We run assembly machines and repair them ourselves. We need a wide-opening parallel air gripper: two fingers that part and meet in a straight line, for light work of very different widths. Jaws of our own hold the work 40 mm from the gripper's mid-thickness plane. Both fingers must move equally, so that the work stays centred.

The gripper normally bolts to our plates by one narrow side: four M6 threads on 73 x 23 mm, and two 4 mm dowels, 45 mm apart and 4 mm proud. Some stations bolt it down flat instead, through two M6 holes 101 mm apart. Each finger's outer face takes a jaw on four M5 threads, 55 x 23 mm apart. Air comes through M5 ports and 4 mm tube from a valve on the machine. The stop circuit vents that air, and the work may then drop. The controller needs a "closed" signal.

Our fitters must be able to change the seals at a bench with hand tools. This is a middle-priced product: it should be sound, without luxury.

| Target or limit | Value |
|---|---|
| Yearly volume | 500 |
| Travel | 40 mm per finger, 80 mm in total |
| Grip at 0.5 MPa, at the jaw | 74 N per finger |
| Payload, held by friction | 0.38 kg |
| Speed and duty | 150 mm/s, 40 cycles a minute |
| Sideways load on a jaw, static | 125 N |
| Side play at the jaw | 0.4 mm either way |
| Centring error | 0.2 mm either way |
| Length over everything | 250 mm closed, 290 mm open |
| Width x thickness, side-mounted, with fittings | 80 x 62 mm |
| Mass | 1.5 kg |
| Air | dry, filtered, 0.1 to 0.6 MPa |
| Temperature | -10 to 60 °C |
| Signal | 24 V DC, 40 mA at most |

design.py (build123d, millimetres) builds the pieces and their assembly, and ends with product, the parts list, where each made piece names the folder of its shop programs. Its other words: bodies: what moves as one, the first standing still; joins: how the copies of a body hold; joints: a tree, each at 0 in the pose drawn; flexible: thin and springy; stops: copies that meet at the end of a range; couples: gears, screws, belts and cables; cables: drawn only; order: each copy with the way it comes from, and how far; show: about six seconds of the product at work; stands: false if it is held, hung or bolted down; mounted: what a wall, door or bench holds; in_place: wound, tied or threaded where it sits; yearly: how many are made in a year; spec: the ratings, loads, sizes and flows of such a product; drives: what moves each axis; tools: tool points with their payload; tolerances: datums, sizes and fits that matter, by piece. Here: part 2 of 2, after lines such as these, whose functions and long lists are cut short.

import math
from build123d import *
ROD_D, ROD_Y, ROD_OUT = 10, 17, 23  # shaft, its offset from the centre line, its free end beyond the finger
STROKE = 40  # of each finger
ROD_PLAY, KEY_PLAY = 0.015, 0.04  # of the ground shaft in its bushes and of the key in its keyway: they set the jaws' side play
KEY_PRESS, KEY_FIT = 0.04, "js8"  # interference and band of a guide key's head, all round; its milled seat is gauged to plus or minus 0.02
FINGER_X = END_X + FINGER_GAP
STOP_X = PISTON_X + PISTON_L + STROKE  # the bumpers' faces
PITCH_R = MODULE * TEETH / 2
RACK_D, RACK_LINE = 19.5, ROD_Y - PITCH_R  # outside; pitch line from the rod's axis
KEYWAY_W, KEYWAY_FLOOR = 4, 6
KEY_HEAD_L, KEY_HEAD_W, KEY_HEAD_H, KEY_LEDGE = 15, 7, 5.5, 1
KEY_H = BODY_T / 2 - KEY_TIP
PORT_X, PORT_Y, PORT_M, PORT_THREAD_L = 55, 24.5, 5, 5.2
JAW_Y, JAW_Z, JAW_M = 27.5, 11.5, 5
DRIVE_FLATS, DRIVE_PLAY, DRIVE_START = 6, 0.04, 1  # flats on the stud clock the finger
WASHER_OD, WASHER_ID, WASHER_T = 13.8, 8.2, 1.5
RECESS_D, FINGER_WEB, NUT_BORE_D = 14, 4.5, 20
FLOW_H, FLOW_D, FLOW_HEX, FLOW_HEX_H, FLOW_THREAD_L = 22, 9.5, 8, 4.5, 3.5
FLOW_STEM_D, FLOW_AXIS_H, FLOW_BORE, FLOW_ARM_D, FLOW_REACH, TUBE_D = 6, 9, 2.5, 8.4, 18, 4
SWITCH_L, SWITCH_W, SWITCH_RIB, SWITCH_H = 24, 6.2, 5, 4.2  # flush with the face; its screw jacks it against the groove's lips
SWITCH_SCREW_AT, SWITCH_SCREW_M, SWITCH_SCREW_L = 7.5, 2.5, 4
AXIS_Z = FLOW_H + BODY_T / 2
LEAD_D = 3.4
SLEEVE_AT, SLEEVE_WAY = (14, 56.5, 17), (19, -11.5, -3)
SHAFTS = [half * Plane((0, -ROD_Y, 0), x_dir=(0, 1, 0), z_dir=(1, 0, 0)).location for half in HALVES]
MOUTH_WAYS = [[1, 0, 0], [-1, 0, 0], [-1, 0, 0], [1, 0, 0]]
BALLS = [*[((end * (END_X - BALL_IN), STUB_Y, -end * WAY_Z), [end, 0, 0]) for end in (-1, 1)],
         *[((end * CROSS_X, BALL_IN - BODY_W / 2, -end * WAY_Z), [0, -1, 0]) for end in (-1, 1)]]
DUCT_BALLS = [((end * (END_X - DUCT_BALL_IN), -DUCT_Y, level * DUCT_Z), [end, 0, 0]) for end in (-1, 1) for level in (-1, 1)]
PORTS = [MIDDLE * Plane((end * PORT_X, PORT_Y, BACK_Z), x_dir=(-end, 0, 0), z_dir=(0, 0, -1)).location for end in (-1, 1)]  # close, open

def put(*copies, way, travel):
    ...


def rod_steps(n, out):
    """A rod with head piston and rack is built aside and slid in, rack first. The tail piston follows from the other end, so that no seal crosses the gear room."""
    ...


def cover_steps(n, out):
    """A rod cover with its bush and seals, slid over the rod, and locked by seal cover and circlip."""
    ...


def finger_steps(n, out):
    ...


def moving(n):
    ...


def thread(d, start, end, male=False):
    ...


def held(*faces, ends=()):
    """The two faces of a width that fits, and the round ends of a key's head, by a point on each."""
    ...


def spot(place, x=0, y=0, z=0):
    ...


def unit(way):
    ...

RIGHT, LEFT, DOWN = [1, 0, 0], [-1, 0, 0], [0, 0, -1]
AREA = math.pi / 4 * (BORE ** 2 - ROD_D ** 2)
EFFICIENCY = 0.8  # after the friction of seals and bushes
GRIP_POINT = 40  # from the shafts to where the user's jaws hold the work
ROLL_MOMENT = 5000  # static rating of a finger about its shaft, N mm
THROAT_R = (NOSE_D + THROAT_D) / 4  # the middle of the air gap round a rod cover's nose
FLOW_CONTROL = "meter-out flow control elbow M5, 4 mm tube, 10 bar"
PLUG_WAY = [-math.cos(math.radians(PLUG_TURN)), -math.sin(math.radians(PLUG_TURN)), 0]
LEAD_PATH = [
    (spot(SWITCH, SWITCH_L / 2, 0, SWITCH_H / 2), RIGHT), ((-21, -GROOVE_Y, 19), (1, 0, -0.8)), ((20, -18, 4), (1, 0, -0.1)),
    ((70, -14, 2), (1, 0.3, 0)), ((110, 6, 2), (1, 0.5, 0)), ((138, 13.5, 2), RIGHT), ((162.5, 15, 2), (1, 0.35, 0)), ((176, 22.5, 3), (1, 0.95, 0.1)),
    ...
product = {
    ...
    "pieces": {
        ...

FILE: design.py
        "Circlip": {"bought": "bore circlip DIN 472 22 x 1, groove 23 x 1.1", "material": "spring steel", "finish": "blackened spring steel", "grams": 1, "flexible": True},
        "Wave washer": {"bought": "wave spring washer 8 x 14 x 0.15, for 8 mm shaft, 25 N", "material": "spring steel", "finish": "bright steel", "grams": 0.12, "flexible": True},
        "Conical washer": {"bought": "conical spring washer JIS B 1251 M8, 8.4 x 17 x 1.4, pulled flat", "material": "spring steel", "finish": "nickel", "grams": 1.9},
        "Lock nut": {"bought": "ISO7040 M8"},
        "Ball plug": {"bought": "BALL 4"},
        "Duct plug": {"bought": "BALL 6.35"},
        "Port plug": {"bought": "ISO4026 M5x4"},  # precoated with thread sealant
        "Flow control stud": {"bought": FLOW_CONTROL, "material": "brass", "finish": "nickel", "grams": 4, "threads": [thread(PORT_M, (0, 0, 0), (0, 0, -FLOW_THREAD_L), male=True)]},
        "Flow control elbow": {"bought": FLOW_CONTROL, "material": "PBT", "finish": "white plastic", "grams": 2},
        "Switch": {"bought": "solid-state magnetic cylinder switch for T-slot, in-line lead, two-wire, 24 V 40 mA, with lamp", "material": "PBT", "finish": "dark grey plastic", "grams": 1,
                   "threads": [thread(SWITCH_SCREW_M, (SWITCH_SCREW_AT, 0, 0), (SWITCH_SCREW_AT, 0, SWITCH_H))]},
        "Switch screw": {"bought": "ISO4026 M2.5x4"},
        "Connector": {"bought": "keyed two-pole wire connector, 4 mm pitch, 3 A", "material": "PA66", "finish": "#ecefe2 plastic", "grams": 1.2},
        "Marker sleeve": {"bought": "cable marker sleeve 6.6 x 30", "material": "PVC", "finish": "white plastic", "grams": 0.3},
        "Cable tie": {"bought": "cable tie 3.6 x 140, nylon, 180 N", "material": "PA66", "finish": "black plastic", "grams": 0.2, "flexible": True},
    },
    "bodies": {"body": ["Body-1"], "right finger": moving(1), "left finger": moving(2), "pinion": ["Pinion-1"]},
    "joins": [
        *[[f"{name}-{n}", "Body-1", "press"] for name in ("Ball plug", "Duct plug") for n in (1, 2, 3, 4)],
        *[[f"{name}-{n}", "Body-1", "press"] for name in ("Guide key", "Dowel pin") for n in (1, 2)],
        ["Pinion axle-1", "Body-1", "press"],
        *[[f"Flow control elbow-{n}", f"Flow control stud-{n}", "press"] for n in (1, 2)],  # sold as one unit, in which the captive elbow swivels stiffly on O-rings
        *[[f"Rod bush-{n}", f"Rod cover-{n}", "press"] for n in (1, 2, 3, 4)],
        *[[f"Bumper-{n}", f"Rod cover-{n}", "snap"] for n in (1, 2, 3, 4)],
        *[[f"Spring pin-{n}", f"{name}-{(n + 1) // 2}", "press"] for name in ("Piston rod", "Rack") for n in (1, 2, 3, 4)],
    ],
    "joints": [
        {"name": "grip", "type": "slide", "on": "body", "moves": "right finger", "at": [0, -ROD_Y, AXIS_Z], "axis": RIGHT, "range": [0, STROKE]},
        {"name": "pinion", "type": "hinge", "on": "body", "moves": "pinion", "at": [0, 0, AXIS_Z], "axis": [0, 0, 1]},
        {"name": "left finger", "type": "slide", "on": "body", "moves": "left finger", "at": [0, ROD_Y, AXIS_Z], "axis": LEFT, "range": [0, STROKE]},
    ],
    "couples": [
        {"follows": "pinion", "drive": "grip", "ratio": math.degrees(1 / PITCH_R), "between": ["Pinion-1", "Rack-1"]},
        {"follows": "left finger", "drive": "pinion", "ratio": math.radians(PITCH_R), "between": ["Rack-2", "Pinion-1"]},
    ],
    "stops": [
        {"joint": "grip", "at": STROKE, "between": ["Piston-1", "Bumper-1"]}, {"joint": "grip", "at": 0, "between": ["Piston-2", "Bumper-2"]},
        {"joint": "left finger", "at": STROKE, "between": ["Piston-3", "Bumper-3"]}, {"joint": "left finger", "at": 0, "between": ["Piston-4", "Bumper-4"]},
    ],
    # The force of one finger: rated at 0.5 MPa, peak at 0.6 MPa.
    # The left finger has pistons of its own with the same force, and the pinion carries only the difference between the two
    "drives": [{"joint": "grip", "by": ["Body-1", "Piston-1"], "rated": round(0.5 * AREA * EFFICIENCY), "peak": round(0.6 * AREA * EFFICIENCY), "speed": 150, "brake": False}],
    "tools": [{"on": "Finger-1", "at": [FINGER_X, 0, AXIS_Z + JAW_Z], "payload_kg": 0.38}],
    # Supply: air at 0.1 to 0.6 MPa from the machine's 5/2 valve reaches the pistons through the two flow controls; the machine's stop circuit dumps it.
    # Rail: 24 V DC, 40 mA at most, from an input of the machine's controller, through the connector and the two-core lead to the switch, which reports "closed".
    # There is no motor, brake, encoder or board.
    # The lead comes potted in the switch, and its two cores are crimped in the connector
    "cables": [{"d": LEAD_D, "finish": "#c9c7c4 plastic", "through": [["body", list(at), unit(way)] for at, way in LEAD_PATH]}],
    "order": [
        {"put": ["Body-1"]},
        *[put(f"Ball plug-{n}", way=way, travel=6) for n, (_, way) in enumerate(BALLS, 1)],
        *[put(f"Duct plug-{n}", way=way, travel=8) for n, (_, way) in enumerate(DUCT_BALLS, 1)],
        put("Guide key-1", "Guide key-2", way=DOWN, travel=12), put("Pinion axle-1", way=DOWN, travel=32),
        put("Dowel pin-1", "Dowel pin-2", way=(0, 1, 0), travel=6), put("Port plug-1", "Port plug-2", way=(0, -1, 0), travel=6),
        *rod_steps(1, RIGHT), *rod_steps(2, LEFT),
        *[step for n, way in enumerate(MOUTH_WAYS, 1) for step in cover_steps(n, way)],
        put("Pinion-1", way=DOWN, travel=25), put("Wave washer-1", way=DOWN, travel=16),
        put("Pinion cover-1", way=DOWN, travel=15), put("Circlip-5", way=DOWN, travel=5),
        put("Switch-1", way=LEFT, travel=35), put("Switch screw-1", way=DOWN, travel=6),
        *finger_steps(1, RIGHT), *finger_steps(2, LEFT),
        *[put(f"Flow control stud-{n}", f"Flow control elbow-{n}", way=DOWN, travel=6) for n in (1, 2)],
        put("Marker sleeve-1", way=unit(SLEEVE_WAY), travel=5), put("Connector-1", way=PLUG_WAY, travel=10), {"put": ["Cable tie-1"], "in_place": "tied"},
    ],
    "show": [{"move": {"grip": STROKE}, "seconds": 1.2}, {"move": {"grip": STROKE}, "seconds": 0.4}, {"move": {"grip": 12}, "seconds": 1}, {"move": {"grip": 12}, "seconds": 0.8},
             {"move": {"grip": STROKE}, "seconds": 1}, {"move": {"grip": 0}, "seconds": 1.2}],
    "tolerances": {
        "Rack": held(*[(side * KEYWAY_W / 2, -(KEYWAY_FLOOR + RACK_D / 2) / 2, -STROKE / 2) for side in (-1, 1)]),
        "Guide key": held(*[(0, side * (KEYWAY_W - KEY_PLAY) / 2, (KEY_HEAD_H + KEY_H) / 2) for side in (-1, 1)],
                          ends=[(end * (KEY_HEAD_L + KEY_PRESS) / 2, 0, KEY_HEAD_H / 2) for end in (-1, 1)]),
        "Piston rod": held(*[(0, side * (DRIVE_FLATS - DRIVE_PLAY) / 2, FINGER_X + WASHER_T + FINGER_WEB / 2) for side in (-1, 1)]),
        "Finger": held(*[(WASHER_T + FINGER_WEB / 2, -ROD_Y, side * DRIVE_FLATS / 2) for side in (-1, 1)]),
    },
    "stands": False,
    "mounted": ["Body-1"],
    "spec": {
        "grams": 1300,
        "volts": 24,
        "work": [{"drive": "grip", "by": "fluid", "out": "left finger", "travel": STROKE, "newtons": 74, "rated": round(0.5 * AREA)}],
        "loads": [{"on": "Finger-1", "newtons": round(0.6 * AREA * EFFICIENCY), "way": RIGHT, "at": [FINGER_X, 0, AXIS_Z + GRIP_POINT]},
                  {"on": "Finger-1", "newtons": ROLL_MOMENT / GRIP_POINT, "way": [0, 1, 0], "at": [FINGER_X, 0, AXIS_Z + GRIP_POINT]}, {"in": "Body-1", "bar": 6}],
        "flows": [  # closing air to both head pistons, opening air to both tail pistons
            *[{"of": "air", "bar": 6, "in": spot(PORTS[0], FLOW_REACH - 2, 0, FLOW_AXIS_H), "out": spot(shaft, 0, 7.5, STOP_X - 10), "bore": 1} for shaft in SHAFTS],
            *[{"of": "air", "bar": 6, "in": spot(PORTS[1], FLOW_REACH - 2, 0, FLOW_AXIS_H), "out": spot(shaft, THROAT_R, 0, -PORT_X), "bore": 1} for shaft in SHAFTS],
        ],
    },
}
